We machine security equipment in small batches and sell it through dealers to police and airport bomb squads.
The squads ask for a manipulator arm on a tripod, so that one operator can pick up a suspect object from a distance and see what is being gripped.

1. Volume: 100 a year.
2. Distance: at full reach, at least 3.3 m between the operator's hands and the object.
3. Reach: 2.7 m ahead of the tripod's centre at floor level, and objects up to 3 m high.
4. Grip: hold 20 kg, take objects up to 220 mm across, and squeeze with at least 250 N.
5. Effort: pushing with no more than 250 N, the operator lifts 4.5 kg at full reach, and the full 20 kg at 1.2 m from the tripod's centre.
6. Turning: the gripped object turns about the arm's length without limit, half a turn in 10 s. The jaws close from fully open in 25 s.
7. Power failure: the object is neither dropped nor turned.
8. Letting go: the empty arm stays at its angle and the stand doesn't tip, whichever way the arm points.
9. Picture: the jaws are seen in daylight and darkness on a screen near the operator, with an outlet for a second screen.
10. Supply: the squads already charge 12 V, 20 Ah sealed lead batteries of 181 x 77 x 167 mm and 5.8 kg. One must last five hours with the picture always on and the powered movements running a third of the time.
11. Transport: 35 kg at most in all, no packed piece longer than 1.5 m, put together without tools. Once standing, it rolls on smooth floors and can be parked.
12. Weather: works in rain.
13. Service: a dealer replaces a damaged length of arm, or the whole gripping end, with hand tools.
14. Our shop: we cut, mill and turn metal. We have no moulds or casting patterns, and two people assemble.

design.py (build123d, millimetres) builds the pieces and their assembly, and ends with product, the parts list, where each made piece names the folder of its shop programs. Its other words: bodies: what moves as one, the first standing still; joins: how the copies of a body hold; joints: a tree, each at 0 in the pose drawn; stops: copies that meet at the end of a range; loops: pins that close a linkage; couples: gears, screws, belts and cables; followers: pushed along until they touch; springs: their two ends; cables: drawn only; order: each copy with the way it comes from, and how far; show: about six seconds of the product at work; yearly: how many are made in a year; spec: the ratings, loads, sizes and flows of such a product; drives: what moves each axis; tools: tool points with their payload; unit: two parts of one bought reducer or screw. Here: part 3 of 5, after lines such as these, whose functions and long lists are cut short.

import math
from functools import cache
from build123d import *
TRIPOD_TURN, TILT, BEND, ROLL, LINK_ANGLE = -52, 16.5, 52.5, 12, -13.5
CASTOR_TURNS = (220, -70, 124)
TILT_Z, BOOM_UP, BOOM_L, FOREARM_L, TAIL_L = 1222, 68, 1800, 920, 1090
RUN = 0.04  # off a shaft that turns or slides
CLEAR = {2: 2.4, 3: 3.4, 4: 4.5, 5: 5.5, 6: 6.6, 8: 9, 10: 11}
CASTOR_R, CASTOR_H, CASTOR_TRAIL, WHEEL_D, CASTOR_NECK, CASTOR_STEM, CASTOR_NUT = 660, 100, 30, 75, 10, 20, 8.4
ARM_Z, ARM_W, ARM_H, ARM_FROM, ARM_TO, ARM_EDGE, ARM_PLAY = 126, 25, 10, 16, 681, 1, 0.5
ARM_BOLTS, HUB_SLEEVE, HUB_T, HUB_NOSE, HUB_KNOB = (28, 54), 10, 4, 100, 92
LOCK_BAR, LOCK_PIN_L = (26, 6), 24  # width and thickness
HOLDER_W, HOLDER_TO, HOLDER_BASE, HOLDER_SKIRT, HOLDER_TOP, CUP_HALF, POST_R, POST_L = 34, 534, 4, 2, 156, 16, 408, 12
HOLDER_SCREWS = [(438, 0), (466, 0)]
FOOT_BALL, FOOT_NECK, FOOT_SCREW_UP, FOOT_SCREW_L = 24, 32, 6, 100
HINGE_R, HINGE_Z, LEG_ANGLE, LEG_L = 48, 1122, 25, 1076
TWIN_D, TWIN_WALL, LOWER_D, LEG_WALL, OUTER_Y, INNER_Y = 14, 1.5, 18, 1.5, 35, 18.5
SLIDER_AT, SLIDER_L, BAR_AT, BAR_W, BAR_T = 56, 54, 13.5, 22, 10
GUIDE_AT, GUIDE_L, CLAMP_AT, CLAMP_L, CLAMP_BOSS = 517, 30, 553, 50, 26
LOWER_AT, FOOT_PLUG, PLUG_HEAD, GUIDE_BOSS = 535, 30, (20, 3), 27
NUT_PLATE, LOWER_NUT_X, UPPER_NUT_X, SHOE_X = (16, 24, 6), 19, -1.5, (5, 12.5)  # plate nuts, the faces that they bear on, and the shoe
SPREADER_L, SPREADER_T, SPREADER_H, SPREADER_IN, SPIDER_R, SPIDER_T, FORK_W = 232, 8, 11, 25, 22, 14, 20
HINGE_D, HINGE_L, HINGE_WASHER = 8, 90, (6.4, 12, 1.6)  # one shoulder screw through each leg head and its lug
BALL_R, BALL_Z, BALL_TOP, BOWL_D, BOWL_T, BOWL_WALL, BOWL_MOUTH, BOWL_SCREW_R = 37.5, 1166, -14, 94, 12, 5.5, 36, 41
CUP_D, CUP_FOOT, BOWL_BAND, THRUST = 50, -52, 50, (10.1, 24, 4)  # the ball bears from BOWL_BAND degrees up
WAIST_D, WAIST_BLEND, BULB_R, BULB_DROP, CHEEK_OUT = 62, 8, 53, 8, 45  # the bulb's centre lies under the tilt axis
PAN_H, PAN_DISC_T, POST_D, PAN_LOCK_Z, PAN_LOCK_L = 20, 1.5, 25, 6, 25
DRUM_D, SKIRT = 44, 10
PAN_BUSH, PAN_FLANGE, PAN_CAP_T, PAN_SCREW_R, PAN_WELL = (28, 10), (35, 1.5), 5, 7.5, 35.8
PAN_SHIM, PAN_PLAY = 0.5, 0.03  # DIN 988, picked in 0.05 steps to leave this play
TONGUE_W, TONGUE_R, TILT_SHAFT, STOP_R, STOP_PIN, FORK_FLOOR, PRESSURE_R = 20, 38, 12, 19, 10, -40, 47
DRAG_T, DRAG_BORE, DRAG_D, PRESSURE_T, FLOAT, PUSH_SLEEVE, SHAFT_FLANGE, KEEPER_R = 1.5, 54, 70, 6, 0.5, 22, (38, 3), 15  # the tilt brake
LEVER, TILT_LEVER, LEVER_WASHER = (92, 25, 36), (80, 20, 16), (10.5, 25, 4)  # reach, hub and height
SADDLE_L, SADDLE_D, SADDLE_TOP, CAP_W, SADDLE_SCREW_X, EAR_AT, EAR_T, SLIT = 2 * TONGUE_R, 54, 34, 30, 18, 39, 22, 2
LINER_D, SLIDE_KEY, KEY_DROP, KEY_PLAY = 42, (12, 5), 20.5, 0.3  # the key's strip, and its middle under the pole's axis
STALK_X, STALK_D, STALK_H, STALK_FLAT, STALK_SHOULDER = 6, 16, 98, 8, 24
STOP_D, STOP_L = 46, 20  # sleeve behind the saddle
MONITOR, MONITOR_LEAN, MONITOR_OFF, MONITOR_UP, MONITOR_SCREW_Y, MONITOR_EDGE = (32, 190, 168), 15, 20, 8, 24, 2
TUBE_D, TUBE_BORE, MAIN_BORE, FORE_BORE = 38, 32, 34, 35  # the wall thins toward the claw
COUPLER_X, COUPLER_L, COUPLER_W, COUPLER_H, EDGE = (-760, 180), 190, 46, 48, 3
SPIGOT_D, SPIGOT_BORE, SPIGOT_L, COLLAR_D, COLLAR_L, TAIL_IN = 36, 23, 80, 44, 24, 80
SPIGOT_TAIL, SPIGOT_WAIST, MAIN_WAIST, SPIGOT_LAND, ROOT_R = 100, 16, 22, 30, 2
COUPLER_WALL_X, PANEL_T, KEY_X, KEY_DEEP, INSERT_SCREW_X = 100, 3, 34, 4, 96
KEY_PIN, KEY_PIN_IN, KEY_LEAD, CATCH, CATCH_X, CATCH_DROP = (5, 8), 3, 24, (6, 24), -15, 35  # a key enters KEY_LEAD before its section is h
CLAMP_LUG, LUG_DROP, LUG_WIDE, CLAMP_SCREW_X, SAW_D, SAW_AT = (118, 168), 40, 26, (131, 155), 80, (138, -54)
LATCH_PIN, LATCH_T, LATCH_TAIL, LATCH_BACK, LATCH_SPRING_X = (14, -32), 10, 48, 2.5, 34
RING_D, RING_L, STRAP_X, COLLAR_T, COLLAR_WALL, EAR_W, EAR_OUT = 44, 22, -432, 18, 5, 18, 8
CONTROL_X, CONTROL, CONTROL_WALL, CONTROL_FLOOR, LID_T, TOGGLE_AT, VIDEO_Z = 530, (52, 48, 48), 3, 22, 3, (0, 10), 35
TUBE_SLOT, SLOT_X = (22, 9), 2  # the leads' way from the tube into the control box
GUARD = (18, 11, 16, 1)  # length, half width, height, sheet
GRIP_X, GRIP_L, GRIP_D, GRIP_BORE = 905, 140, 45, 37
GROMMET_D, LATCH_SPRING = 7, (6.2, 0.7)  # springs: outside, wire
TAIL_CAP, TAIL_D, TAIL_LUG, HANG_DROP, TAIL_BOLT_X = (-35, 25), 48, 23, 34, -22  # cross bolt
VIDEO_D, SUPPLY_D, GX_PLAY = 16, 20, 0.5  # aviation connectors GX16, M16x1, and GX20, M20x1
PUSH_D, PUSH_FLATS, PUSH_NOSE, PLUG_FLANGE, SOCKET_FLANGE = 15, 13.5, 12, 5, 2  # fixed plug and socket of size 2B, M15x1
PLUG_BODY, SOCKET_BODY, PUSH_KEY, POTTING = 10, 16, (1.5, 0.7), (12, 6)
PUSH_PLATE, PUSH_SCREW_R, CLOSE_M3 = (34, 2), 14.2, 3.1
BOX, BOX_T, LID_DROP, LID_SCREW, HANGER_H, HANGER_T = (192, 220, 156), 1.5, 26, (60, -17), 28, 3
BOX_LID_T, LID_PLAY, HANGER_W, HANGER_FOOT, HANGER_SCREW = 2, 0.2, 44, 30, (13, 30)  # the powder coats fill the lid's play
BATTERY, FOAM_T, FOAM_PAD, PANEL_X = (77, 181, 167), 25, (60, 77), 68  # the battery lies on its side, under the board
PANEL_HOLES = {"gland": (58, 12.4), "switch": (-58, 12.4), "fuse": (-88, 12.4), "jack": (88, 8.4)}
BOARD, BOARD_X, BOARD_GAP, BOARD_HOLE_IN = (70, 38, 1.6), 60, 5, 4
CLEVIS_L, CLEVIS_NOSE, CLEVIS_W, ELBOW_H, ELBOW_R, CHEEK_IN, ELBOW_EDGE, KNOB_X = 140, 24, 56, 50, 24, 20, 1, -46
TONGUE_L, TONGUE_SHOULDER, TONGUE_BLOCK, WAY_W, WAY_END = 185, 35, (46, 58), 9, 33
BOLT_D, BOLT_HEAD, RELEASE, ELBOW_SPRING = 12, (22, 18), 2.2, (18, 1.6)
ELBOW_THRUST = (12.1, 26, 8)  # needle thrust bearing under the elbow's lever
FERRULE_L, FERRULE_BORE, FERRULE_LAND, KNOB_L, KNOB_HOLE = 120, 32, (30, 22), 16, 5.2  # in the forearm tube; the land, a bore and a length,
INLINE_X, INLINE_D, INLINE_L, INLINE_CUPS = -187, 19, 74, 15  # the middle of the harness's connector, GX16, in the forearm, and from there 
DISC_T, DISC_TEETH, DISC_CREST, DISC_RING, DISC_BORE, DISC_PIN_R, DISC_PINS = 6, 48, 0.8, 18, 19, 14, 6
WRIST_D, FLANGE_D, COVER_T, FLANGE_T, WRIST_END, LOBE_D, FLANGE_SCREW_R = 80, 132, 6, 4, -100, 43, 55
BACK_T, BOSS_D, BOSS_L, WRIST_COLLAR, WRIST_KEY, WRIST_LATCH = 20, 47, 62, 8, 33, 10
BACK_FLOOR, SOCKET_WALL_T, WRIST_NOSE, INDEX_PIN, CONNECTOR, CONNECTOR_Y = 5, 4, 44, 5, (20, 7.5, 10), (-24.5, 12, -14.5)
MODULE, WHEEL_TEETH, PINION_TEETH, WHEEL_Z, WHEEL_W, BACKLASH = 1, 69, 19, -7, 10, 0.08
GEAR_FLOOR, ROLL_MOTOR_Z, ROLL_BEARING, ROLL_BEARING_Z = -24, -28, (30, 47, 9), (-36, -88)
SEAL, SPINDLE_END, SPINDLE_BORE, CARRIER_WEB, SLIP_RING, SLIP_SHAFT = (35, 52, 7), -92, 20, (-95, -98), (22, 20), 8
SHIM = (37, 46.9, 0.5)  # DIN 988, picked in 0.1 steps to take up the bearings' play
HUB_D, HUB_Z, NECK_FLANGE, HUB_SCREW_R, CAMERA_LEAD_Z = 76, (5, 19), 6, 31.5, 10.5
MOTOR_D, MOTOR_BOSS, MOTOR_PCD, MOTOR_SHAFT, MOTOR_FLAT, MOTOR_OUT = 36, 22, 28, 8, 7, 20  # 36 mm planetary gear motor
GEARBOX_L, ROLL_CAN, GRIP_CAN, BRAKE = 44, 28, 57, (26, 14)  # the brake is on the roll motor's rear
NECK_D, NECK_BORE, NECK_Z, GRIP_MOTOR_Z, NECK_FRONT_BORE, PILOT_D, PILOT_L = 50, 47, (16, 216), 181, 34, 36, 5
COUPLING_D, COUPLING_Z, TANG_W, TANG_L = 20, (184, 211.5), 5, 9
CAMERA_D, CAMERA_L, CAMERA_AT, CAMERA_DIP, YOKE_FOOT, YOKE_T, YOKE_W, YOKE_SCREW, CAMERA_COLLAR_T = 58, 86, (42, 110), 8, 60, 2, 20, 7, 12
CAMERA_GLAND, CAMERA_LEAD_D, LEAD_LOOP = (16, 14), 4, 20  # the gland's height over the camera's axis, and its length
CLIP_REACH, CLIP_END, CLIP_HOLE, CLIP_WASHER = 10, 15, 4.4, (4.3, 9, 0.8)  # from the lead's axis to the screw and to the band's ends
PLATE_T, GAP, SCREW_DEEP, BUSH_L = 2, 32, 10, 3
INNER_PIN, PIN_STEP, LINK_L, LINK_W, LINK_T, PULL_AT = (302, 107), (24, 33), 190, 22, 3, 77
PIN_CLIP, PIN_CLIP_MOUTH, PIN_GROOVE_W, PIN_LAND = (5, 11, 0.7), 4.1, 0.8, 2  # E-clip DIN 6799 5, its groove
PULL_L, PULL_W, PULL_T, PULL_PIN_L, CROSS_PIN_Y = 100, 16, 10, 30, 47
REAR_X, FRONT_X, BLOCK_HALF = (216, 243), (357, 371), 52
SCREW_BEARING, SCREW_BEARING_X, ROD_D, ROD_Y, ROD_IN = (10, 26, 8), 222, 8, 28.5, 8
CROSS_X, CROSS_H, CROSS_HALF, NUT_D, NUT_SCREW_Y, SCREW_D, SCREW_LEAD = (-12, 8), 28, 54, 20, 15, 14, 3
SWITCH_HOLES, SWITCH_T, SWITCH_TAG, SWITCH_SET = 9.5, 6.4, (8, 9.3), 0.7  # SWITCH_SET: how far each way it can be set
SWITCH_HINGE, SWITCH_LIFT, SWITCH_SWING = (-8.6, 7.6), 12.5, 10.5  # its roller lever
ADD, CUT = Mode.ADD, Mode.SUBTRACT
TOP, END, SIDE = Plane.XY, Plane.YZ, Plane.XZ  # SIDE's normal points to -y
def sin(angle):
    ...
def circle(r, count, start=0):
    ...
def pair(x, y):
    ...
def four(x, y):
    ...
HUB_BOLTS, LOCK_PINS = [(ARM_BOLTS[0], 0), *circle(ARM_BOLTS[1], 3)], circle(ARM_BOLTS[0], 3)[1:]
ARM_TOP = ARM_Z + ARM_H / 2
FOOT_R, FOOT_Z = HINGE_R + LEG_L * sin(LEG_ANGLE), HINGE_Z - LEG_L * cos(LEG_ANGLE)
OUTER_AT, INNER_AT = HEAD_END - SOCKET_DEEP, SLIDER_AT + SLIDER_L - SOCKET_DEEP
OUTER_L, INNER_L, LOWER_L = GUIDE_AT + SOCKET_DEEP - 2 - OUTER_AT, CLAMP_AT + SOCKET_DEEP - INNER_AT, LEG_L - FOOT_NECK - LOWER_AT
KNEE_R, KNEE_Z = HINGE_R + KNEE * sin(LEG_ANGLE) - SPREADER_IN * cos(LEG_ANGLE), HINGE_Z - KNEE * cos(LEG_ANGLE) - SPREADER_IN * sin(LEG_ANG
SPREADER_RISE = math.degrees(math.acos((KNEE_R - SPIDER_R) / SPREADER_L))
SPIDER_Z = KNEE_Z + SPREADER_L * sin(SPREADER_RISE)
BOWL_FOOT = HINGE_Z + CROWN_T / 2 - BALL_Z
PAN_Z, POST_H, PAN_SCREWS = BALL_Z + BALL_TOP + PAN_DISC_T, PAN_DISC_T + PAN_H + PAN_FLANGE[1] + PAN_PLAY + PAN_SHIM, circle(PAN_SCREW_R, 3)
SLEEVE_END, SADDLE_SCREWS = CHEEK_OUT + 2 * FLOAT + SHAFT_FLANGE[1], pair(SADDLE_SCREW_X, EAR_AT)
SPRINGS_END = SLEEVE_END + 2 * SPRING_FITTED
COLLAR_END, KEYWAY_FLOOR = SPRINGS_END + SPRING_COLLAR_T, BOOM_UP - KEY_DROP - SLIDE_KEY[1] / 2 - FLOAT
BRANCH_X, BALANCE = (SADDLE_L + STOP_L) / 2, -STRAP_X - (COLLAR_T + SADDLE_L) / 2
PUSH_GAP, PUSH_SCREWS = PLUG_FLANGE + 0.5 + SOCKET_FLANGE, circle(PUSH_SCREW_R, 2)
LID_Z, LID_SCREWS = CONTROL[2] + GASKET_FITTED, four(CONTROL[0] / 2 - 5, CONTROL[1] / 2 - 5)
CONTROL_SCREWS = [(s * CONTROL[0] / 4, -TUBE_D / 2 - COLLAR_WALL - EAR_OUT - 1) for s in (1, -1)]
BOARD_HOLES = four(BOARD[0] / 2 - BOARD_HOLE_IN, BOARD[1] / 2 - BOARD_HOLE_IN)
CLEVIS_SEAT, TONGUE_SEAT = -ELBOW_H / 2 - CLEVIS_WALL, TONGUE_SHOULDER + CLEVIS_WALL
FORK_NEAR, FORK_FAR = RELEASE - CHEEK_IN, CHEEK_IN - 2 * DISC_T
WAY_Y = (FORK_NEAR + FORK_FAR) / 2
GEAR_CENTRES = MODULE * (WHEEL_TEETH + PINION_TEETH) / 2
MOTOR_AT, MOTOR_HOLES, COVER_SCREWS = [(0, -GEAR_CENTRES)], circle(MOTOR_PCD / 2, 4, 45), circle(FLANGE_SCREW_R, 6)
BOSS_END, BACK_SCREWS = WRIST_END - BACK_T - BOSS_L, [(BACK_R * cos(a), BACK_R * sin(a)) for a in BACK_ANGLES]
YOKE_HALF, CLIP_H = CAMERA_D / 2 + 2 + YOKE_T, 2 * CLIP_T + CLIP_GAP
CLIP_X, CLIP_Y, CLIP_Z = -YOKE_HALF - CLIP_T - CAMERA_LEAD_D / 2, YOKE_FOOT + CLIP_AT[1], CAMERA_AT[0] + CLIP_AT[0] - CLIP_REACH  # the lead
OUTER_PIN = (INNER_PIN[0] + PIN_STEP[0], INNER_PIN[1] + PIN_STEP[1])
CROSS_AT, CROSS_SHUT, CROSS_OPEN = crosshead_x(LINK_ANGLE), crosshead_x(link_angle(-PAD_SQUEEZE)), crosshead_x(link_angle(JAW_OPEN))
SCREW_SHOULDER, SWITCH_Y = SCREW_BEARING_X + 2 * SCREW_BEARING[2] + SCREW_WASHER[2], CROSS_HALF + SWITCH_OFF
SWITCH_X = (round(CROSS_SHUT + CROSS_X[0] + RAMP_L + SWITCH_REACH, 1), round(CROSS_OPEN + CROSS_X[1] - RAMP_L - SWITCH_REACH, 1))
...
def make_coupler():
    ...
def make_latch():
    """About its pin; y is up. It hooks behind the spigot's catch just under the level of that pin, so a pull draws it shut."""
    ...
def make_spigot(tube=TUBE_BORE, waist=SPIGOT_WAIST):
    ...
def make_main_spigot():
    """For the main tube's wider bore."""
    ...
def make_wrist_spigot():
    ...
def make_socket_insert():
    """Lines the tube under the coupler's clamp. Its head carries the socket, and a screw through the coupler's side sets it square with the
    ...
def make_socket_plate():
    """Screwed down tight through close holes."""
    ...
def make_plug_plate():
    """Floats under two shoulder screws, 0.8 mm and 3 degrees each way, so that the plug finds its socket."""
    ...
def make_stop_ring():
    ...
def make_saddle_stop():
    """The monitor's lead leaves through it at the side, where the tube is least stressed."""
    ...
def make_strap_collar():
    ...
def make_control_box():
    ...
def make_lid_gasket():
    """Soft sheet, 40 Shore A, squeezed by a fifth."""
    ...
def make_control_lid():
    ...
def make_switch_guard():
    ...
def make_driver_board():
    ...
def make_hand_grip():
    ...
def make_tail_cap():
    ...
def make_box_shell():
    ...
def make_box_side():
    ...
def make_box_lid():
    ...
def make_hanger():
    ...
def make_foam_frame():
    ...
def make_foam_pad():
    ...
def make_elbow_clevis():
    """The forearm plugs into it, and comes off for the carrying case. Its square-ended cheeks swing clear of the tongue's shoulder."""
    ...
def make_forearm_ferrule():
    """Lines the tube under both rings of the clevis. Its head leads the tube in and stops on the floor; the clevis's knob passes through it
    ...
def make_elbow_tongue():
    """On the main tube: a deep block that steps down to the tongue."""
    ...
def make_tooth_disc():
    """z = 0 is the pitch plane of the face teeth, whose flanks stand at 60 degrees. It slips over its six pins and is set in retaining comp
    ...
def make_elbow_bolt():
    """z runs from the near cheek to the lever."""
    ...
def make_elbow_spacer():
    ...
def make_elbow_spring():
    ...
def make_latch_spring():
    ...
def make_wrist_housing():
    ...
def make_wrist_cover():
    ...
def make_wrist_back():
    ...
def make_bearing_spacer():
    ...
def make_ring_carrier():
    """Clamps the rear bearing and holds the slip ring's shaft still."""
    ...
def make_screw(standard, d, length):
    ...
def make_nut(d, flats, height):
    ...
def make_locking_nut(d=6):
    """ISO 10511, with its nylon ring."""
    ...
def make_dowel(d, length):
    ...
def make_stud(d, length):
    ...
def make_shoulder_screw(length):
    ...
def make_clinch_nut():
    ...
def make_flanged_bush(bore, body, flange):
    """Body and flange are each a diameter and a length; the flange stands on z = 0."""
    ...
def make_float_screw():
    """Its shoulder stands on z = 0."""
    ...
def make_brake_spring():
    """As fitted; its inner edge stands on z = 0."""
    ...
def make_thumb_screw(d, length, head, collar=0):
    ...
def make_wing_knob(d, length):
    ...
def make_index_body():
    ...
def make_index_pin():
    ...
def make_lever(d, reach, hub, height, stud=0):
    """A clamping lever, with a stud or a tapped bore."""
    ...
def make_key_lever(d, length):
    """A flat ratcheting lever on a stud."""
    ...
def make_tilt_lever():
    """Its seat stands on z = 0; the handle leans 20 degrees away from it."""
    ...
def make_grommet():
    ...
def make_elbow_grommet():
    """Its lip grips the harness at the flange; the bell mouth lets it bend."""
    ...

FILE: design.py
def make_toggle_boot():
    with BuildPart() as boot:
        hexagon(10, 0, 4)
        cone(9, 4, 5.5, 18.5)
        hole(6, 0, 6.2)
        hole(3.6, 6.2, 17)
    return boot.part


def make_tube_plug():
    with BuildPart() as plug:
        shaft(PLUG_HEAD[0], 0, PLUG_HEAD[1], 1)
        shaft(LOWER_D - 2 * LEG_WALL + 0.5, 0, -11, 1)
    return plug.part


def make_castor_head():
    with BuildPart() as head:
        shaft(44, -5, 0, 2)
        hexagon(14, 0, CASTOR_NECK)
        shaft(10, CASTOR_NECK, CASTOR_NECK + CASTOR_STEM, 1)
        rod(12, -5, -8.1)
        rod(17, -7.9, -9.9)
    return head.part


def make_castor_fork():
    axle = (CASTOR_TRAIL, WHEEL_D / 2 - CASTOR_H)
    with BuildPart() as fork:
        rod(44, -5.2, -7.7)
        cheek = [(-16, -5.2), (20, -5.2), (axle[0] + 11, axle[1] + 4), (axle[0] + 4, axle[1] - 10), (axle[0] - 9, axle[1] - 6), (-16, -20)]
        for s in (1, -1):
            pad(outline(cheek, 6, cheek[2:]), s * 14.5, s * 17, SIDE)
        pad(outline([(18, -16), (52, -16), (78, -10), (79.5, -13), (53, -19), (18, -19)]), -14.5, 14.5, SIDE)  # brake pedal
        rod(8, -17, 17, [axle], SIDE)
        for s in (1, -1):
            rod(13.6, s * 17, s * 20, [axle], SIDE)
        hole(12.2, 0, -8)
    return fork.part


def make_castor_wheel():
    with BuildPart() as wheel:
        rod(WHEEL_D, -12.5, 12.5)
        fillet(wheel.edges().filter_by(GeomType.CIRCLE), 5)
        for s in (1, -1):
            hole(55, s * 12.5, s * 7)
        rod(18, -14.3, 14.3)
        hole(8.2, -15, 15)
    return wheel.part


def carbon_tube(ends, bore, chamfer_in):
    """From x = 0; the other end is chamfered inside, to clear a spigot's root."""
    rod(TUBE_D, 0, ends[1] - ends[0], plane=END)
    hole(bore, ends[1] - ends[0], 0, plane=END, lead=chamfer_in)


def make_main_tube():
    with BuildPart() as tube:
        carbon_tube(MAIN_TUBE, MAIN_BORE, ROOT_R / 2)
    return tube.part


def make_pivot_tube():
    with BuildPart() as tube:
        carbon_tube(PIVOT_TUBE, TUBE_BORE, ROOT_R)
        hole(GROMMET_D, -TUBE_D, 0, [(BRANCH_X - PIVOT_TUBE[0], 0)], SIDE)
    return tube.part


def make_rear_tube():
    """The slot lies inside the control box's clamp; its edges are rounded and sealed."""
    with BuildPart() as tube:
        carbon_tube(REAR_TUBE, TUBE_BORE, 0)
        with BuildSketch():
            with Locations((CONTROL_X + SLOT_X - REAR_TUBE[0], 0)):
                SlotOverall(*TUBE_SLOT)
        extrude(amount=TUBE_D, mode=CUT)
        hole(5.1, -TUBE_D, TUBE_D, [(TAIL_L + TAIL_BOLT_X - REAR_TUBE[0], 0)], SIDE)
    return tube.part


def make_forearm_tube():
    with BuildPart() as tube:
        carbon_tube(FORE_TUBE, FORE_BORE, ROOT_R / 4)
        hole(KNOB_HOLE, TUBE_D, 0, [(FORE_TUBE[1] - KNOB_X, 0)], SIDE)  # for the clevis's knob; a pin lines the ferrule up with it while the bond cures
    return tube.part

def make_gx_socket(d, pins):
    with BuildPart() as socket:
        rod(d, -7.5, 11.5)
        rod(d + 3, -2.5, 0)
        hole(d - 2.8, 11.5, 1)
        rod(min(2.5, 24 / pins), -7.5, -12, circle(d / 2 - 4.8, pins))
    return socket.part


def make_gx_plug(d):
    with BuildPart() as plug:
        rod(d + 3, 6, 16)
        hole(d, 6, 13)
        rod(d - 3.1, 1, 13)
        rod(d + 1, 16, 30)
        cone(d + 1, 30, 12, 40)
        hole(7.2, 40, 20)
    return plug.part


def make_inline_connector():
    """Plug and cable socket, mated, about the coupling nut. It hangs on the harness, which is gripped in both its ends."""
    with BuildPart() as connector:
        rod(INLINE_D, -5, 5)
        for s in (1, -1):
            rod(INLINE_D - 2, s * 5, s * (INLINE_L / 2 - 10))
            cone(INLINE_D - 2, s * (INLINE_L / 2 - 10), 12, s * INLINE_L / 2)
            hole(6, s * INLINE_L / 2, s * INLINE_CUPS)
    return connector.part


def make_push_socket():
    """Its flange stands on its plate. The keyway opens out at the mouth, and the solder cups are potted."""
    (width, high), r = PUSH_KEY, PUSH_NOSE / 2
    with BuildPart() as socket:
        rod(18, 0, SOCKET_FLANGE)
        pad(two_flats(PUSH_D, PUSH_FLATS), 0, -SOCKET_BODY)
        hole(PUSH_NOSE, SOCKET_FLANGE, -10.5, lead=1)
        block(0, r + high + 0.1, -width / 2 - 0.05, width / 2 + 0.05, SOCKET_FLANGE, -10.5, CUT)
        pad(outline([(-width, SOCKET_FLANGE), (width, SOCKET_FLANGE), (0, -2)]), 0, r + high + 0.1, END, CUT)
        rod(POTTING[0], -SOCKET_BODY, -SOCKET_BODY - POTTING[1])
    return socket.part


def make_push_plug():
    (width, high), r = PUSH_KEY, PUSH_NOSE / 2
    with BuildPart() as plug:
        rod(18, 0, PLUG_FLANGE)
        shaft(PUSH_NOSE - 0.1, PLUG_FLANGE, PUSH_GAP + 10)
        block(0, r + high, -width / 2, width / 2, PLUG_FLANGE, PUSH_GAP + 7)
        pad(two_flats(PUSH_D, PUSH_FLATS), 0, -PLUG_BODY)
        rod(POTTING[0], -PLUG_BODY, -PLUG_BODY - POTTING[1])
    return plug.part


def make_lead_connector():
    """Plug and socket, mated; the leads leave at both ends."""
    length, width, height = CONNECTOR
    with BuildPart() as connector:
        block(-length / 2, length / 6, -width / 2, width / 2, 0, height)
        block(length / 6, length / 2, 0.5 - width / 2, width / 2 - 0.5, 0.5, height - 0.5)
    return connector.part


def make_toggle(d, case, bush, lever):
    """A toggle switch behind a panel whose back is z = 0."""
    with BuildPart() as switch:
        block(-case[0] / 2, case[0] / 2, -case[1] / 2, case[1] / 2, 0, -case[2])
        rod(d, 0, bush)
        cone(0.4 * d, bush, d / 2, bush + lever)
        for x in (-0.35 * case[0], 0, 0.35 * case[0]):
            block(x - 0.4, x + 0.4, -1, 1, -case[2], -case[2] - 4)
    return switch.part


def make_panel_part(d, head, high, deep):
    """Gland, fuse holder or charging socket: the head stands on z = 0."""
    with BuildPart() as part:
        shaft(head, 0, high, min(high / 4, 2))
        rod(d, 0, -deep)
        hole(0.55 * d, high, -deep if high > 15 else high - 2)
    return part.part


def make_knurled_nut():
    with BuildPart() as nut:
        rod(12, 0, 10)
        shaft(24, 10, 15, 0.6)
        hole(2, 10, 15, circle(12, 16))
        hole(6, 0, 15)
    return nut.part


def make_lip_seal():
    shaft_r, bore_r, width = SEAL[0] / 2, SEAL[1] / 2, SEAL[2]
    with BuildPart() as seal:
        with BuildSketch(SIDE):
            add(outline([(bore_r, 0), (bore_r, width), (shaft_r + 1.5, width), (shaft_r + 1.4, 5), (shaft_r, 2), (shaft_r + 1.6, 0.4), (shaft_r + 2.8, 1), (shaft_r + 2.4, 5), (bore_r - 2.2, 5), (bore_r - 2.2, 0)]))
        revolve(axis=Axis.Z)
    return seal.part


def make_battery():
    length, width, height = BATTERY
    with BuildPart() as battery:
        block(-length / 2, length / 2, -width / 2, width / 2, 0, height)
        for s in (1, -1):
            block(-length / 2, 20 - length / 2, s * width / 2, s * (width / 2 - 24), height, height - 14, CUT)
            block(8 - length / 2, 10 - length / 2, s * (width / 2 - 6), s * (width / 2 - 18), height - 14, height - 1)
    return battery.part


def make_monitor():
    depth, width, height = MONITOR
    with BuildPart() as monitor:
        with BuildSketch(END):
            RectangleRounded(width, height, 5)
        extrude(amount=depth)
        chamfer(monitor.edges().group_by(Axis.X)[0], MONITOR_EDGE)
        block(depth - 2, depth, -77, 77, -36, 62, CUT)  # screen
        rod(8, depth, depth + 1.5, [(22 * k, -60) for k in range(-2, 3)], END)
        hole(4, 0, 8, [(s * MONITOR_SCREW_Y, -MONITOR_UP) for s in (1, -1)], END)
        rod(10, 0, -6, [(20, 20 - height / 2)], END)
    return monitor.part


def make_camera():
    with BuildPart() as camera:
        shaft(CAMERA_D, 0, CAMERA_L / 2, 1)
        shaft(CAMERA_D, 0, -CAMERA_L / 2, 5)
        rod(CAMERA_D + 2, 16, 22)
        hole(CAMERA_D - 7, CAMERA_L / 2, CAMERA_L / 2 - 7)
        rod(12, -CAMERA_D / 2 - 2, CAMERA_D / 2 + 2, plane=END)
        for s in (1, -1):
            hole(4, s * (CAMERA_D / 2 + 2), s * (CAMERA_D / 2 - 6), plane=END)
        rod(11, -CAMERA_L / 2, -CAMERA_L / 2 - CAMERA_GLAND[1], [(0, CAMERA_GLAND[0])])
    return camera.part


def make_camera_window():
    with BuildPart() as window:
        rod(CAMERA_D - 7, 0, 2)
        rod(16, 2, 3.5)
        rod(4, 2, 3, circle(17, 12))
    return window.part


def make_gear_motor(gearbox, can, brake=None):
    with BuildPart() as motor:
        rod(MOTOR_D, 0, -gearbox)
        shaft(MOTOR_D - 0.2, -gearbox, -gearbox - can, 1)
        rod(MOTOR_BOSS, 0, 2.5)
        hole(3, 0, -7, MOTOR_HOLES)
        hole(MOTOR_SHAFT + 0.2, 2.5, -7)
        if brake:
            shaft(brake[0], -gearbox - can, -gearbox - can - brake[1])
        else:
            for s in (1, -1):
                block(s * 8, s * 8.5, -1.6, 1.6, -gearbox - can, -gearbox - can - 6)
    return motor.part


def make_motor_shaft():
    with BuildPart() as output:
        shaft(MOTOR_SHAFT, -7, MOTOR_OUT, 0.4)
        block(MOTOR_FLAT - MOTOR_SHAFT / 2, MOTOR_SHAFT, -MOTOR_SHAFT, MOTOR_SHAFT, MOTOR_OUT - 15, MOTOR_OUT, CUT)
    return output.part


def make_inner_ring(bore, d, width):
    return make_sleeve(bore, bore + 0.32 * (d - bore), width)


def make_outer_ring(bore, d, width):
    """With the balls and shields, which stand back from the faces."""
    with BuildPart() as ring:
        rod(d, 0, width)
        hole(bore + 0.32 * (d - bore) + 0.1, 0, width)
        hole(d - 0.3 * (d - bore), 0, 0.4)
        hole(d - 0.3 * (d - bore), width, width - 0.4)
    return ring.part


def make_circlip():
    with BuildPart() as clip:
        with BuildSketch():
            with Locations((0, 0.6)):
                Circle(17.2)
            with Locations((4.1, -16.3), (-4.1, -16.3)):
                Circle(2.9)
            Circle(14.3, mode=CUT)
            with Locations((0, -16)):
                Rectangle(4.2, 10, mode=CUT)
        extrude(amount=1.5)
    return clip.part


def make_link_clip():
    with BuildPart() as clip:
        groove, d, t = PIN_CLIP
        rod(d, 0, t)
        hole(groove, 0, t)
        block(0, d, -PIN_CLIP_MOUTH / 2, PIN_CLIP_MOUTH / 2, 0, t, CUT)
    return clip.part


def make_key():
    with BuildPart() as key:
        with BuildSketch(SIDE):
            SlotOverall(18, 8, 90)
        extrude(amount=-7)
    return key.part


def make_slip_capsule():
    with BuildPart() as capsule:
        shaft(SLIP_RING[0], 0, SLIP_RING[1])
        hole(SLIP_SHAFT + 0.2, 0, 9)
    return capsule.part


def make_lead_screw():
    """Rolled Tr14x3, drawn at its major diameter, with its ends as ordered. Journal and M10x1 lie inside its 10.5 mm root; a hard washer makes the shoulder whole."""
    with BuildPart() as screw:
        rod(SCREW_D, SCREW_SHOULDER, FRONT_X[0] - 1)
        shaft(8 - RUN, FRONT_X[0] - 1, FRONT_X[1] - 1)
        rod(SCREW_BEARING[0], SCREW_SHOULDER, COUPLING_Z[1] + 0.5)
        shaft(8.5, COUPLING_Z[1] + 0.5, COUPLING_Z[1] - TANG_L + 0.5)
        for s in (1, -1):
            block(-9, 9, s * TANG_W / 2, s * 9, COUPLING_Z[0], COUPLING_Z[1] + 0.5, CUT)
    return screw.part


def make_lead_nut():
    with BuildPart() as nut:
        with BuildSketch():
            Circle(NUT_D / 2 + 2)
            SlotCenterToCenter(2 * NUT_SCREW_Y, 9)
        extrude(amount=4)
        shaft(NUT_D, 0, CROSS_X[0] - CROSS_X[1])
        hole(SCREW_D + 0.1, 4, -30)
        hole(CLEAR[4], 0, 4, [(s * NUT_SCREW_Y, 0) for s in (1, -1)])
    return nut.part


def make_end_switch():
    """About its holes; the lever lies toward +y, hinged at -x."""
    with BuildPart() as switch:
        block(-9.9, 9.9, -2.9, 7.3, 0, SWITCH_T)
        hole(2.35, 0, SWITCH_T, circle(SWITCH_HOLES / 2, 2))
        hole(1.3, SWITCH_T / 2 - 1.9, SWITCH_T / 2 + 1.9, [SWITCH_HINGE])
        for x in (-SWITCH_TAG[0], 0.8, SWITCH_TAG[0]):
            block(x - 0.25, x + 0.25, -2.9, -SWITCH_TAG[1], 1.6, 4.8)
    return switch.part


def make_switch_lever():
    """About its hinge. Its roller stands 16.8 over the switch's holes at rest, trips it at 14.8 and may go down to 14."""
    with BuildPart() as lever:
        rod(1.2, -1.8, 1.8)
        block(0, 17, -0.15, 0.15, -1.8, 1.8)
        block(15, 17, 0, 4, -1.8, 1.8)
        rod(4.8, -1.5, 1.5, [(16, 3.4)])
    return lever.part


# ---- Frames
X, Y, Z = Vector(1, 0, 0), Vector(0, 1, 0), Vector(0, 0, 1)
BOTH = (1, -1)


def place(frame, x=0, y=0, z=0, axis=Z, across=None):
    """A place in a frame, with the piece's z along axis and its x along across."""
    return frame * Plane((x, y, z), x_dir=across or (Y if abs(axis.X) > 0.9 else X), z_dir=axis).location


def point(frame, x=0, y=0, z=0):
    return [round(v, 4) for v in (frame * Pos(x, y, z)).position]


def way(frame, v):
    return [round(c, 7) for c in (frame * Pos(v)).position - frame.position]


WORLD = Location()
SPOKES = [Rot(0, 0, TRIPOD_TURN + 120 * k) for k in range(3)]
CASTORS = [Pos(point(f, CASTOR_R, 0, CASTOR_H)) * Rot(0, 0, turn) for f, turn in zip(SPOKES, CASTOR_TURNS)]
LEGS = [f * Pos(HINGE_R, 0, HINGE_Z) * Rot(0, -LEG_ANGLE, 0) for f in SPOKES]
BOWL, PAN, HEAD = SPOKES[0] * Pos(0, 0, BALL_Z), Pos(0, 0, PAN_Z), Pos(0, 0, TILT_Z)
CHEEKS = [HEAD * Rot(0, 0, a) * Rot(90, 0, 0) for a in (0, 180)]
SADDLE = HEAD * Rot(0, TILT, 0)
BOOM = SADDLE * Pos(0, 0, BOOM_UP)
SCREEN = BOOM * Pos(STALK_X, 0, SADDLE_TOP + STALK_H) * Rot(0, -TILT - MONITOR_LEAN, 0)
COUPLERS = [BOOM * Pos(x, 0, 0) for x in COUPLER_X]
STRAPS = [place(BOOM, x, axis=-X) for x in (STRAP_X, GRIP_X - COLLAR_T / 2)]
DESK, TAIL = BOOM * Pos(CONTROL_X, 0, 0), BOOM * Pos(TAIL_L, 0, 0)
CASE = Pos(point(TAIL, z=-HANG_DROP)) * Pos(0, 0, -HANGER_H)
DRIVER = place(CASE, BOARD_X, 0, -BOX_LID_T - BOARD_GAP, -Z, -Y)
ELBOW = BOOM * Pos(-BOOM_L, 0, 0)
FOREARM = ELBOW * Rot(0, -BEND, 0)
WRIST = place(FOREARM, -FOREARM_L, axis=-X, across=-Y)
PINION = WRIST * Pos(0, -GEAR_CENTRES) * Rot(0, 0, 90 + 180 / PINION_TEETH - (180 - ROLL) * WHEEL_TEETH / PINION_TEETH)
CLAW = WRIST * Rot(0, 0, -ROLL)
CAMERA = CLAW * Pos(0, CAMERA_AT[1], CAMERA_AT[0]) * Rot(CAMERA_DIP, 0, 0)
CLIP = place(CLAW, -YOKE_HALF, CLIP_Y, CLIP_Z + CLIP_REACH, -X, Z)
PALM = place(CLAW, axis=Y, across=Z)
SIDES = [PALM, PALM * Rot(180, 0, 0)]
INNER_LINKS, OUTER_LINKS = [[f * Pos(*pin) * Rot(0, 0, LINK_ANGLE) for f in SIDES] for pin in (INNER_PIN, OUTER_PIN)]
LINK_PINS = [f * Pos(x, 0) for f in INNER_LINKS + OUTER_LINKS for x in (0, LINK_L)]
FINGERS = [f * Pos(LINK_L, 0) * Rot(0, 0, -LINK_ANGLE) for f in INNER_LINKS]
PULL_ANGLE = math.degrees(math.asin((INNER_PIN[1] + PULL_AT * sin(LINK_ANGLE) - CROSS_PIN_Y) / PULL_L))
PULLS = [f * Pos(CROSS_AT, CROSS_PIN_Y) * Rot(0, 0, PULL_ANGLE) for f in SIDES]
SWITCHES = [PALM * Pos(x, -SWITCH_Y, (SWITCH_T - GAP) / 2) * Rot(0, a, 0) for x, a in zip(SWITCH_X, (180, 0))]
SWITCH_LEVERS = [f * Pos(*SWITCH_HINGE) * Rot(0, 0, SWITCH_LIFT) for f in SWITCHES]
SPIGOTS = [*[place(f, axis=X, across=-Z) for f in COUPLERS], place(WRIST, z=BOSS_END, across=Y)]
NOSES = [f * Pos(0, 0, length) for f, length in zip(SPIGOTS, (SPIGOT_L, SPIGOT_L, WRIST_NOSE))]
BOOM_PLUGS = [f * Pos(0, 0, PUSH_PLATE[1]) for f in NOSES]
SOCKETS = [place(f, z=PUSH_GAP, axis=-Z) for f in BOOM_PLUGS]
CONNECTORS = [place(WRIST, 0, CONNECTOR_Y[0], WRIST_END - BACK_T + BACK_FLOOR), place(WRIST, 0, CONNECTOR_Y[1], CARRIER_WEB[1], -Z), place(CLAW, 0, CONNECTOR_Y[2], NECK_Z[0])]
INDEX = place(WRIST, BOSS_D / 2, 0, BOSS_END + WRIST_LATCH, X)
VIDEO_SOCKET = place(DESK, CONTROL_WALL - CONTROL[0] / 2, 0, VIDEO_Z, -X)
TAIL_SOCKET = place(TAIL, TAIL_CAP[1] - PANEL_T, axis=X)

# Where each carbon tube starts and ends, along the boom and the forearm
MAIN_TUBE = (TONGUE_SEAT - BOOM_L, COUPLER_X[0] - COLLAR_L)
PIVOT_TUBE = (COUPLER_X[0] + COUPLER_WALL_X + PANEL_T, COUPLER_X[1] - COLLAR_L)
REAR_TUBE = (COUPLER_X[1] + COUPLER_WALL_X + PANEL_T, TAIL_L + TAIL_CAP[1] - PANEL_T)
FORE_TUBE = (WRIST_COLLAR - BOSS_END - FOREARM_L, CLEVIS_SEAT - PANEL_T)


def copies(places, piece):
    return [p * piece for p in places]


def cap(d, length):
    return make_screw("ISO4762", d, length)


def button(d, length):
    return make_screw("ISO7380", d, length)


def flat_head(d, length):
    return make_screw("ISO10642", d, length)


if __name__ == "__main__":
    tip_gap = math.sqrt((FOOT_BALL / 2) ** 2 - (FOOT_SCREW_UP - 3.2) ** 2)
    lock_top, nut_seats = ARM_TOP + HUB_T + LOCK_BAR[1], ((LOWER_NUT_X, -CLAMP_AT - CLAMP_L / 2, Y), (UPPER_NUT_X, -SLIDER_AT - BAR_AT, Z))
    lever_seats, plate_seats = [place(BOWL, z=CUP_FOOT, axis=-Z, across=-X), place(CHEEKS[1], z=COLLAR_END, across=-X)], [*SOCKETS[:2], place(SOCKETS[2], z=-PUSH_PLATE[1], axis=-Z)]
    lid_top, panel = LID_Z + LID_T, {name: CASE * Pos(PANEL_X, y) for name, (y, d) in PANEL_HOLES.items()}
    case_screws = [(x * LID_SCREW[0], s) for x in BOTH for s in BOTH]
    disc_y, switch_holes = CHEEK_IN - DISC_T, [PALM * Pos(x, -y, -GAP / 2) for x, y in SWITCH_SCREWS]
    assembly = Compound(children=[
        *copies([place(SPOKES[0], z=z) for z in (ARM_Z - ARM_H / 2 - HUB_T, ARM_TOP)], make_hub_plate()),  # Hub plate
        *copies([place(f, z=ARM_Z) for f in SPOKES], make_dolly_arm()),  # Dolly arm
        *copies([place(SPOKES[0], x, y, ARM_Z - ARM_H / 2) for x, y in HUB_BOLTS], make_sleeve(6.4, HUB_SLEEVE, ARM_H)),  # Hub sleeve
        *copies([place(SPOKES[0], x, y, ARM_TOP + HUB_T) for x, y in HUB_BOLTS], cap(6, 25)),  # Hub bolt
        *copies([place(SPOKES[0], x, y, ARM_Z - ARM_H / 2 - HUB_T, -Z) for x, y in HUB_BOLTS], make_locking_nut()),  # Hub nut
        place(SPOKES[0], z=ARM_TOP + HUB_T) * make_lock_bar(),  # Lock bar-1
        *copies([place(SPOKES[0], x, y, lock_top, -Z) for x, y in LOCK_PINS], make_dowel(HUB_SLEEVE, LOCK_PIN_L)),  # Lock pin
        place(SPOKES[0], HUB_KNOB, 0, lock_top) * make_thumb_screw(5, 12, 20, 7.5),  # Hub knob-1
        *copies(SPOKES, make_foot_holder()),  # Foot holder
        *copies([place(f, FOOT_R - tip_gap - FOOT_SCREW_L, 0, FOOT_Z + FOOT_SCREW_UP, -X) for f in SPOKES], make_thumb_screw(8, FOOT_SCREW_L, 22)),  # Foot screw
        *copies([place(f, POST_R, 0, FOOT_Z + FOOT_SCREW_UP, -X) for f in SPOKES], make_nut(8, 13, 6.8)),  # Foot nut
        *copies([place(f, x, y, ARM_TOP + HOLDER_BASE) for f in SPOKES for x, y in HOLDER_SCREWS], button(5, 12)),  # Holder screw
        *copies(CASTORS, make_castor_head()),  # Castor head
        *copies([place(f, z=ARM_TOP - ARM_H - CASTOR_NUT - CASTOR_H) for f in CASTORS], make_nut(10, 16, CASTOR_NUT)),  # Castor nut
        *copies(CASTORS, make_castor_fork()),  # Castor fork
        *copies([place(f, CASTOR_TRAIL, 0, WHEEL_D / 2 - CASTOR_H, Y) for f in CASTORS], make_castor_wheel()),  # Castor wheel

        *copies([place(f, z=-LEG_L) for f in LEGS], make_foot()),  # Foot
        *copies([place(f, z=FOOT_NECK - LEG_L) for f in LEGS], make_lower_tube()),  # Lower tube
        *copies([place(f, z=-LOWER_AT) for f in LEGS], make_tube_plug()),  # Tube plug
        *copies([place(f, z=-CLAMP_AT) for f in LEGS], make_leg_clamp()),  # Leg clamp
        *copies([place(f, z=-CLAMP_AT - CLAMP_L / 2) for f in LEGS], make_leg_shoe()),  # Leg shoe
        *copies([place(f, SHOE_X[1] + 16, 0, -CLAMP_AT - CLAMP_L / 2, X, Z) for f in LEGS], make_wing_knob(8, 16)),  # Lower knob
        *copies([place(f, 0, s * INNER_Y, -INNER_AT - INNER_L) for f in LEGS for s in BOTH], make_inner_tube()),  # Inner tube
        *copies([place(f, z=-SLIDER_AT) for f in LEGS], make_leg_slider()),  # Leg slider
        *copies([place(f, TWIN_D / 2, 0, -SLIDER_AT - BAR_AT, X, Z) for f in LEGS], make_clamp_bar()),  # Clamp bar
        *copies([place(f, TWIN_D / 2 + BAR_T, 0, -SLIDER_AT - BAR_AT, X, Z) for f in LEGS], make_wing_knob(8, 25)),  # Upper knob
        *copies([place(f, x, 0, z, -X, across) for x, z, across in nut_seats for f in LEGS], make_knob_nut()),  # Knob nut
        *copies([place(f, z=-GUIDE_AT) for f in LEGS], make_leg_guide()),  # Leg guide
        *copies([place(f, 0, s * OUTER_Y, -OUTER_AT - OUTER_L) for f in LEGS for s in BOTH], make_outer_tube()),  # Outer tube
        *copies(LEGS, make_leg_head()),  # Leg head
        *copies([place(f, y=HINGE_L / 2, axis=Y) for f in LEGS], make_shoulder_screw(HINGE_L)),  # Hinge screw
        *copies([place(f, y=-HINGE_L / 2, axis=-Y) for f in LEGS], make_sleeve(*HINGE_WASHER)),  # Hinge washer
        *copies([place(f, y=-HINGE_L / 2 - HINGE_WASHER[2], axis=-Y) for f in LEGS], make_locking_nut()),  # Hinge nut
        *copies([f * Pos(SPIDER_R, 0, SPIDER_Z) * Rot(0, SPREADER_RISE, 0) * Rot(90, 0, 0) for f in SPOKES], make_spreader_arm()),  # Spreader arm
        place(SPOKES[0], z=SPIDER_Z) * make_spreader_hub(),  # Spreader hub-1
        *copies([place(f, r, -FORK_W / 2, z, Y) for r, z in ((KNEE_R, KNEE_Z), (SPIDER_R, SPIDER_Z)) for f in SPOKES], make_dowel(5, FORK_W)),  # Spreader pin
        place(SPOKES[0], z=HINGE_Z) * make_crown(),  # Crown-1

        BOWL * make_bowl(),  # Bowl-1
        *copies([place(BOWL, x, y, BOWL_FOOT + BOWL_T) for x, y in circle(BOWL_SCREW_R, 3, 60)], flat_head(4, 20)),  # Bowl screw
        BOWL * make_level_ball(),  # Level ball-1
        place(BOWL, z=CUP_FOOT + 33) * make_stud(10, 50),  # Bowl stud-1
        BOWL * make_bowl_cup(),  # Bowl cup-1
        *copies(lever_seats, make_sleeve(*THRUST)),  # Thrust bearing
        place(lever_seats[0], z=THRUST[2]) * make_lever(10, *LEVER),  # Bowl lever-1
        place(lever_seats[1], z=THRUST[2]) * make_sleeve(*LEVER_WASHER),  # Lever washer-1
        place(lever_seats[1], z=THRUST[2] + LEVER_WASHER[2]) * make_tilt_lever(),  # Tilt lever-1
        place(PAN, z=-PAN_DISC_T) * make_pan_disc(),  # Pan disc-1
        HEAD * make_head_body(),  # Head body-1
        place(PAN, z=PAN_H) * make_flanged_bush(POST_D, PAN_BUSH, PAN_FLANGE),  # Pan bush-1
        place(BOWL, z=BALL_TOP + POST_H - PAN_SHIM) * make_sleeve(POST_D, PAN_FLANGE[0], PAN_SHIM),  # Pan shim-1
        place(BOWL, z=BALL_TOP + POST_H) * make_pan_cap(),  # Pan cap-1
        *copies([place(BOWL, x, y, BALL_TOP + POST_H + PAN_CAP_T) for x, y in PAN_SCREWS], flat_head(5, 16)),  # Pan screw
        place(PAN, DRUM_D / 2 + PAN_LOCK_L, 0, PAN_LOCK_Z, X) * make_wing_knob(6, PAN_LOCK_L),  # Pan lock-1
        *copies([place(f, z=TONGUE_W / 2) for f in CHEEKS], make_tilt_disc()),  # Tilt disc
        *copies([place(f, z=TONGUE_W / 2 + DRAG_T) for f in CHEEKS], make_pressure_plate()),  # Pressure plate
        CHEEKS[1] * make_push_sleeve(),  # Push sleeve-1

        *copies([place(CHEEKS[1], z=SLEEVE_END), place(CHEEKS[1], z=SPRINGS_END, axis=-Z)], make_brake_spring()),  # Brake spring
        place(CHEEKS[1], z=SPRINGS_END) * make_spring_collar(),  # Spring collar-1
        CHEEKS[1] * make_tilt_shaft(),  # Tilt shaft-1
        place(CHEEKS[0], 0, KEEPER_R, CHEEK_OUT + SHAFT_FLANGE[1]) * button(4, 10),  # Keeper screw-1
        place(HEAD, 0, -CHEEK_OUT, -STOP_R, Y) * make_dowel(STOP_PIN, 2 * CHEEK_OUT),  # Tilt stop-1
        SADDLE * make_saddle(),  # Saddle-1
        *copies(CHEEKS, make_sleeve(TILT_SHAFT, TILT_SHAFT + 2, TONGUE_W / 2)),  # Tilt bush
        SADDLE * make_saddle_cap(),  # Saddle cap-1
        *copies([place(BOOM, axis=Z * up, across=X * s) for up in (-1, 1) for s in BOTH], make_saddle_liner()),  # Saddle liner
        *copies([place(BOOM, x, y, EAR_T / 2) for x, y in SADDLE_SCREWS], make_thumb_screw(8, 20, 30, 12)),  # Saddle knob
        place(BOOM, STALK_X, 0, SADDLE_TOP) * make_monitor_stalk(),  # Monitor stalk-1
        place(SCREEN, axis=-Z) * make_monitor_bracket(),  # Monitor bracket-1
        place(SCREEN, y=STALK_FLAT / 2, axis=Y) * make_thumb_screw(5, 16, 20),  # Monitor knob-1
        place(SCREEN, MONITOR_OFF, 0, MONITOR_UP) * make_monitor(),  # Monitor-1
        *copies([place(SCREEN, MONITOR_OFF - 5, s * MONITOR_SCREW_Y, 0, -X) for s in BOTH], cap(4, 12)),  # Monitor screw

        place(BOOM, MAIN_TUBE[0]) * make_main_tube(),  # Main tube-1
        place(BOOM, PIVOT_TUBE[0]) * make_pivot_tube(),  # Pivot tube-1
        place(BOOM, SADDLE_L / 2, axis=X) * make_saddle_stop(),  # Saddle stop-1
        place(BOOM, -BALANCE / 2, 0, -KEY_DROP) * make_slide_key(),  # Slide key-1
        place(BOOM, REAR_TUBE[0]) * make_rear_tube(),  # Rear tube-1
        place(FOREARM, FORE_TUBE[1], across=-X) * make_forearm_tube(),  # Forearm tube-1
        *copies(COUPLERS, make_coupler()),  # Coupler
        SPIGOTS[0] * make_main_spigot(),  # Main spigot-1
        SPIGOTS[1] * make_spigot(),  # Spigot-1
        *copies([place(f, CATCH_DROP - CATCH[1], 0, CATCH_X, X) for f in SPIGOTS[:2]], make_dowel(*CATCH)),  # Catch pin
        *copies([place(f, z=COUPLER_WALL_X) for f in SPIGOTS[:2]], make_socket_insert()),  # Socket insert
        *copies([place(f, INSERT_SCREW_X, -COUPLER_W / 2, 0, -Y) for f in COUPLERS], button(5, 10)),  # Insert screw
        *copies([place(f, COUPLER_L, axis=X) for f in COUPLERS], make_stop_ring()),  # Stop ring
        *copies([place(f, x, -LUG_WIDE / 2, LATCH_PIN[1], -Y) for f in COUPLERS for x in CLAMP_SCREW_X], cap(5, 25)),  # Coupler screw
        *copies([place(f, 0, KEY_DEEP - SPIGOT_D / 2 - 12, z, -Y) for f, z in zip(SPIGOTS[::2], (KEY_X, WRIST_KEY))], make_thumb_screw(5, 12, 20)),  # Key screw
        place(COUPLERS[1], KEY_X, KEY_DEEP - SPIGOT_D / 2 - 10, 0, -Y) * make_key_lever(5, 10),  # Key lever-1
        *copies([place(f, 0, SPIGOT_D / 2 - KEY_PIN_IN, -KEY_LEAD, Y) for f in NOSES], make_dowel(*KEY_PIN)),  # Key pin
        *copies([place(f, LATCH_PIN[0], 0, LATCH_PIN[1], -Y) for f in COUPLERS], make_latch()),  # Latch
        *copies([place(f, LATCH_PIN[0], -12, LATCH_PIN[1], Y) for f in COUPLERS], make_dowel(4, 24)),  # Latch pin
        *copies([place(f, LATCH_PIN[0] + LATCH_SPRING_X, 0, LATCH_PIN[1] + LATCH_BACK - 3) for f in COUPLERS], make_latch_spring()),  # Latch spring
        *copies(SOCKETS, make_push_socket()),  # Boom socket
        *copies(SOCKETS, make_socket_plate()),  # Socket plate
        *copies(BOOM_PLUGS, make_plug_plate()),  # Plug plate
        *copies([place(f, x, y) for f in NOSES for x, y in PUSH_SCREWS], make_float_screw()),  # Float screw
        *copies([place(f, x, y) for f in plate_seats for x, y in PUSH_SCREWS], button(3, 6)),  # Connector screw
        *copies([place(f, z=-PUSH_PLATE[1], axis=-Z) for f in BOOM_PLUGS + SOCKETS], make_nut(PUSH_D, 17, 2.5)),  # Boom nut
        *copies(BOOM_PLUGS, make_push_plug()),  # Boom plug
        *copies(STRAPS, make_strap_collar()),  # Strap collar
        *copies([place(f, EAR_W / 2, -TUBE_D / 2 - COLLAR_WALL - EAR_OUT, 0, X, -Y) for f in STRAPS], make_lever(6, 63, 18, 26, 16)),  # Strap lever
        DESK * make_control_box(),  # Control box-1
        *copies([place(DESK, x, -EAR_W / 2, z, -Y) for x, z in CONTROL_SCREWS], cap(5, 16)),  # Control screw
        VIDEO_SOCKET * make_gx_socket(VIDEO_D, 4),  # Video socket-1
        *copies([place(BOOM, BRANCH_X, STOP_D / 2, 0, Y), place(CLAW, 0, HUB_D / 2, CAMERA_LEAD_Z, Y)], make_grommet()),  # Grommet
        place(DESK, z=CONTROL[2]) * make_lid_gasket(),  # Lid gasket-1
        place(DESK, z=LID_Z) * make_control_lid(),  # Control lid-1
        *copies([place(DESK, x, y, lid_top) for x, y in LID_SCREWS], button(3, 10)),  # Control lid screw
        *copies([place(DESK, x, y, LID_Z) for x, y in pair(*TOGGLE_AT)], make_toggle(6, (13.2, 7.9, 9.7), 9, 10.5)),  # Toggle
        place(DESK, TOGGLE_AT[0], -TOGGLE_AT[1], lid_top) * make_switch_guard(),  # Switch guard-1
        *copies([place(DESK, x, y, lid_top + GUARD[3] * (y < 0)) for x, y in pair(*TOGGLE_AT)], make_toggle_boot()),  # Toggle boot
        place(BOOM, GRIP_X, axis=X) * make_hand_grip(),  # Hand grip-1
        TAIL * make_tail_cap(),  # Tail cap-1
        place(TAIL, TAIL_BOLT_X, -TAIL_D / 2, 0, -Y) * cap(5, 50),  # Tail bolt-1
        TAIL_SOCKET * make_gx_socket(SUPPLY_D, 12),  # Supply socket-1
        TAIL_SOCKET * make_gx_plug(SUPPLY_D),  # Supply plug-1
        place(TAIL_SOCKET, z=PANEL_T) * make_nut(SUPPLY_D, 23, 2.5),  # Supply nut-1
        place(VIDEO_SOCKET, z=CONTROL_WALL) * make_nut(VIDEO_D, 19, 2.5),  # Video nut-1

        CASE * make_box_shell(),  # Box shell-1
        *copies([place(CASE, x, axis=X) for x in (-BOX[0] / 2, BOX[0] / 2 - BOX_T)], make_box_side()),  # Box side
        *copies([place(CASE, z=z) for z in (BOX_T - BOX[2], BOX_T + FOAM_T - BOX[2])], make_foam_frame()),  # Foam frame
        place(CASE, -BATTERY[2] / 2, 0, BOX_T + BATTERY[0] / 2 - BOX[2], X, -Z) * make_battery(),  # Battery-1
        CASE * make_box_lid(),  # Box lid-1
        *copies([place(CASE, 0, s * (BATTERY[1] / 3 - FOAM_T / 2), -BOX_LID_T - FOAM_PAD[1] / 2, Y * s) for s in BOTH], make_foam_pad()),  # Foam pad
        DRIVER * make_driver_board(),  # Driver board-1
        *copies([place(DRIVER, x, y, -BOARD_GAP) for x, y in BOARD_HOLES], make_sleeve(3.2, 6, BOARD_GAP)),  # Board spacer
        *copies([place(DRIVER, x, y, -BOARD_GAP - BOX_LID_T, -Z) for x, y in BOARD_HOLES], button(3, 12)),  # Board screw
        *copies([place(DRIVER, x, y, BOARD[2]) for x, y in BOARD_HOLES], make_nut(3, 5.5, 2.4)),  # Board nut
        *copies([place(CASE, x, s * (BOX[1] / 2 - BOX_T), LID_SCREW[1], Y * -s) for x, s in case_screws] + [place(CASE, x, y, -BOX_LID_T, -Z) for x, y in four(*HANGER_SCREW)], make_clinch_nut()),  # Clinch nut
        *copies([place(CASE, x, s * (BOX[1] / 2 + BOX_LID_T + LID_PLAY), LID_SCREW[1], Y * s) for x, s in case_screws] + [place(CASE, x, y, HANGER_T) for x, y in four(*HANGER_SCREW)], button(5, 10)),  # Box screw
        *copies([CASE, CASE * Rot(0, 0, 180)], make_hanger()),  # Hanger
        place(CASE, 0, -TAIL_LUG / 2 - 0.5 - HANGER_T, HANGER_H, -Y) * make_shoulder_screw(30),  # Hanger pin-1
        place(CASE, 0, TAIL_LUG / 2 + 0.5 + HANGER_T, HANGER_H, Y) * make_knurled_nut(),  # Hanger nut-1
        panel["gland"] * make_panel_part(12, 17, 21, 8),  # Gland-1
        panel["fuse"] * make_panel_part(12, 15, 10, 32),  # Fuse holder-1
        panel["jack"] * make_panel_part(8, 10, 2, 13),  # Charging socket-1
        place(panel["switch"], z=-BOX_LID_T, across=Y) * make_toggle(12, (28, 14, 17), 11, 17),  # Main switch-1
        *copies([panel["switch"], *[place(panel[n], z=-BOX_LID_T, axis=-Z) for n in ("gland", "fuse")]], make_nut(12, 15, 2.5)),  # Panel nut
        place(panel["jack"], z=-BOX_LID_T, axis=-Z) * make_nut(8, 10, 2),  # Socket nut-1

        FOREARM * make_elbow_clevis(),  # Elbow clevis-1
        ELBOW * make_elbow_tongue(),  # Elbow tongue-1
        place(FOREARM, KNOB_X, CLEVIS_W / 2, 0, Y) * make_thumb_screw(5, KNOB_L, 20, 7.5),  # Clevis knob-1
        place(FOREARM, CLEVIS_SEAT, axis=-X) * make_forearm_ferrule(),  # Forearm ferrule-1
        place(FOREARM, INLINE_X, axis=-X) * make_inline_connector(),  # Forearm connector-1
        *copies([place(ELBOW, y=disc_y, axis=Y), place(FOREARM, y=disc_y, axis=-Y)], make_tooth_disc()),  # Tooth disc
        *copies([place(f, x, y, z, Y) for f, y in ((ELBOW, disc_y - 14), (FOREARM, disc_y + 1.5)) for x, z in circle(DISC_PIN_R, DISC_PINS)], make_dowel(6, 12)),  # Disc pin
        *copies([place(ELBOW, y=y, axis=Y) for y in (FORK_NEAR + 0.2, FORK_FAR - 8.2)], make_sleeve(BOLT_D, BOLT_D + 2, 8)),  # Elbow bush
        place(ELBOW, y=WAY_Y - WAY_W / 2 + 0.05, axis=Y) * make_elbow_spacer(),  # Elbow spacer-1
        place(ELBOW, y=FORK_FAR, axis=Y) * make_elbow_spring(),  # Elbow spring-1
        place(FOREARM, axis=Y) * make_elbow_bolt(),  # Elbow bolt-1
        place(FOREARM, y=CLEVIS_W / 2, axis=Y) * make_sleeve(*ELBOW_THRUST),  # Elbow bearing-1
        place(ELBOW, y=CLEVIS_W / 2 + ELBOW_THRUST[2], axis=Y) * make_lever(BOLT_D, *LEVER),  # Elbow lever-1
        *copies([place(ELBOW, TONGUE_SEAT, WAY_Y, 0, X), place(FOREARM, CLEVIS_SEAT, WAY_Y, 0, -X)], make_elbow_grommet()),  # Elbow grommet

        SPIGOTS[2] * make_wrist_spigot(),  # Wrist spigot-1
        WRIST * make_wrist_back(),  # Wrist back-1
        INDEX * make_index_body(),  # Index body-1
        INDEX * make_index_pin(),  # Index pin-1
        *copies([place(WRIST, x, y, WRIST_END - BACK_T, -Z) for x, y in BACK_SCREWS], cap(5, 30)),  # Back screw
        WRIST * make_wrist_housing(),  # Wrist housing-1
        WRIST * make_wrist_cover(),  # Wrist cover-1
        *copies([place(WRIST, x, y) for x, y in COVER_SCREWS], flat_head(3, 10)),  # Cover screw
        place(WRIST, z=HUB_Z[0] - 1 - SEAL[2]) * make_lip_seal(),  # Lip seal-1
        *copies([place(WRIST, z=z) for z in ROLL_BEARING_Z], make_outer_ring(*ROLL_BEARING)),  # Roll bearing outer
        *copies([place(WRIST, z=z) for z in ROLL_BEARING_Z], make_inner_ring(*ROLL_BEARING)),  # Roll bearing inner
        place(WRIST, z=ROLL_BEARING_Z[1] + ROLL_BEARING[2]) * make_bearing_spacer(),  # Bearing spacer-1
        WRIST * make_ring_carrier(),  # Ring carrier-1
        place(WRIST, z=WRIST_END - 3) * make_sleeve(*SHIM),  # Carrier shim-1
        place(WRIST, z=WRIST_END) * make_sleeve(4.5, SLIP_SHAFT, 16),  # Slip ring stator-1
        place(CLAW, z=SPINDLE_END) * make_slip_capsule(),  # Slip ring rotor-1
        *copies(CONNECTORS, make_lead_connector()),  # Lead connector
        place(WRIST, 0, -GEAR_CENTRES, ROLL_MOTOR_Z) * make_gear_motor(GEARBOX_L, ROLL_CAN, BRAKE),  # Roll motor-1
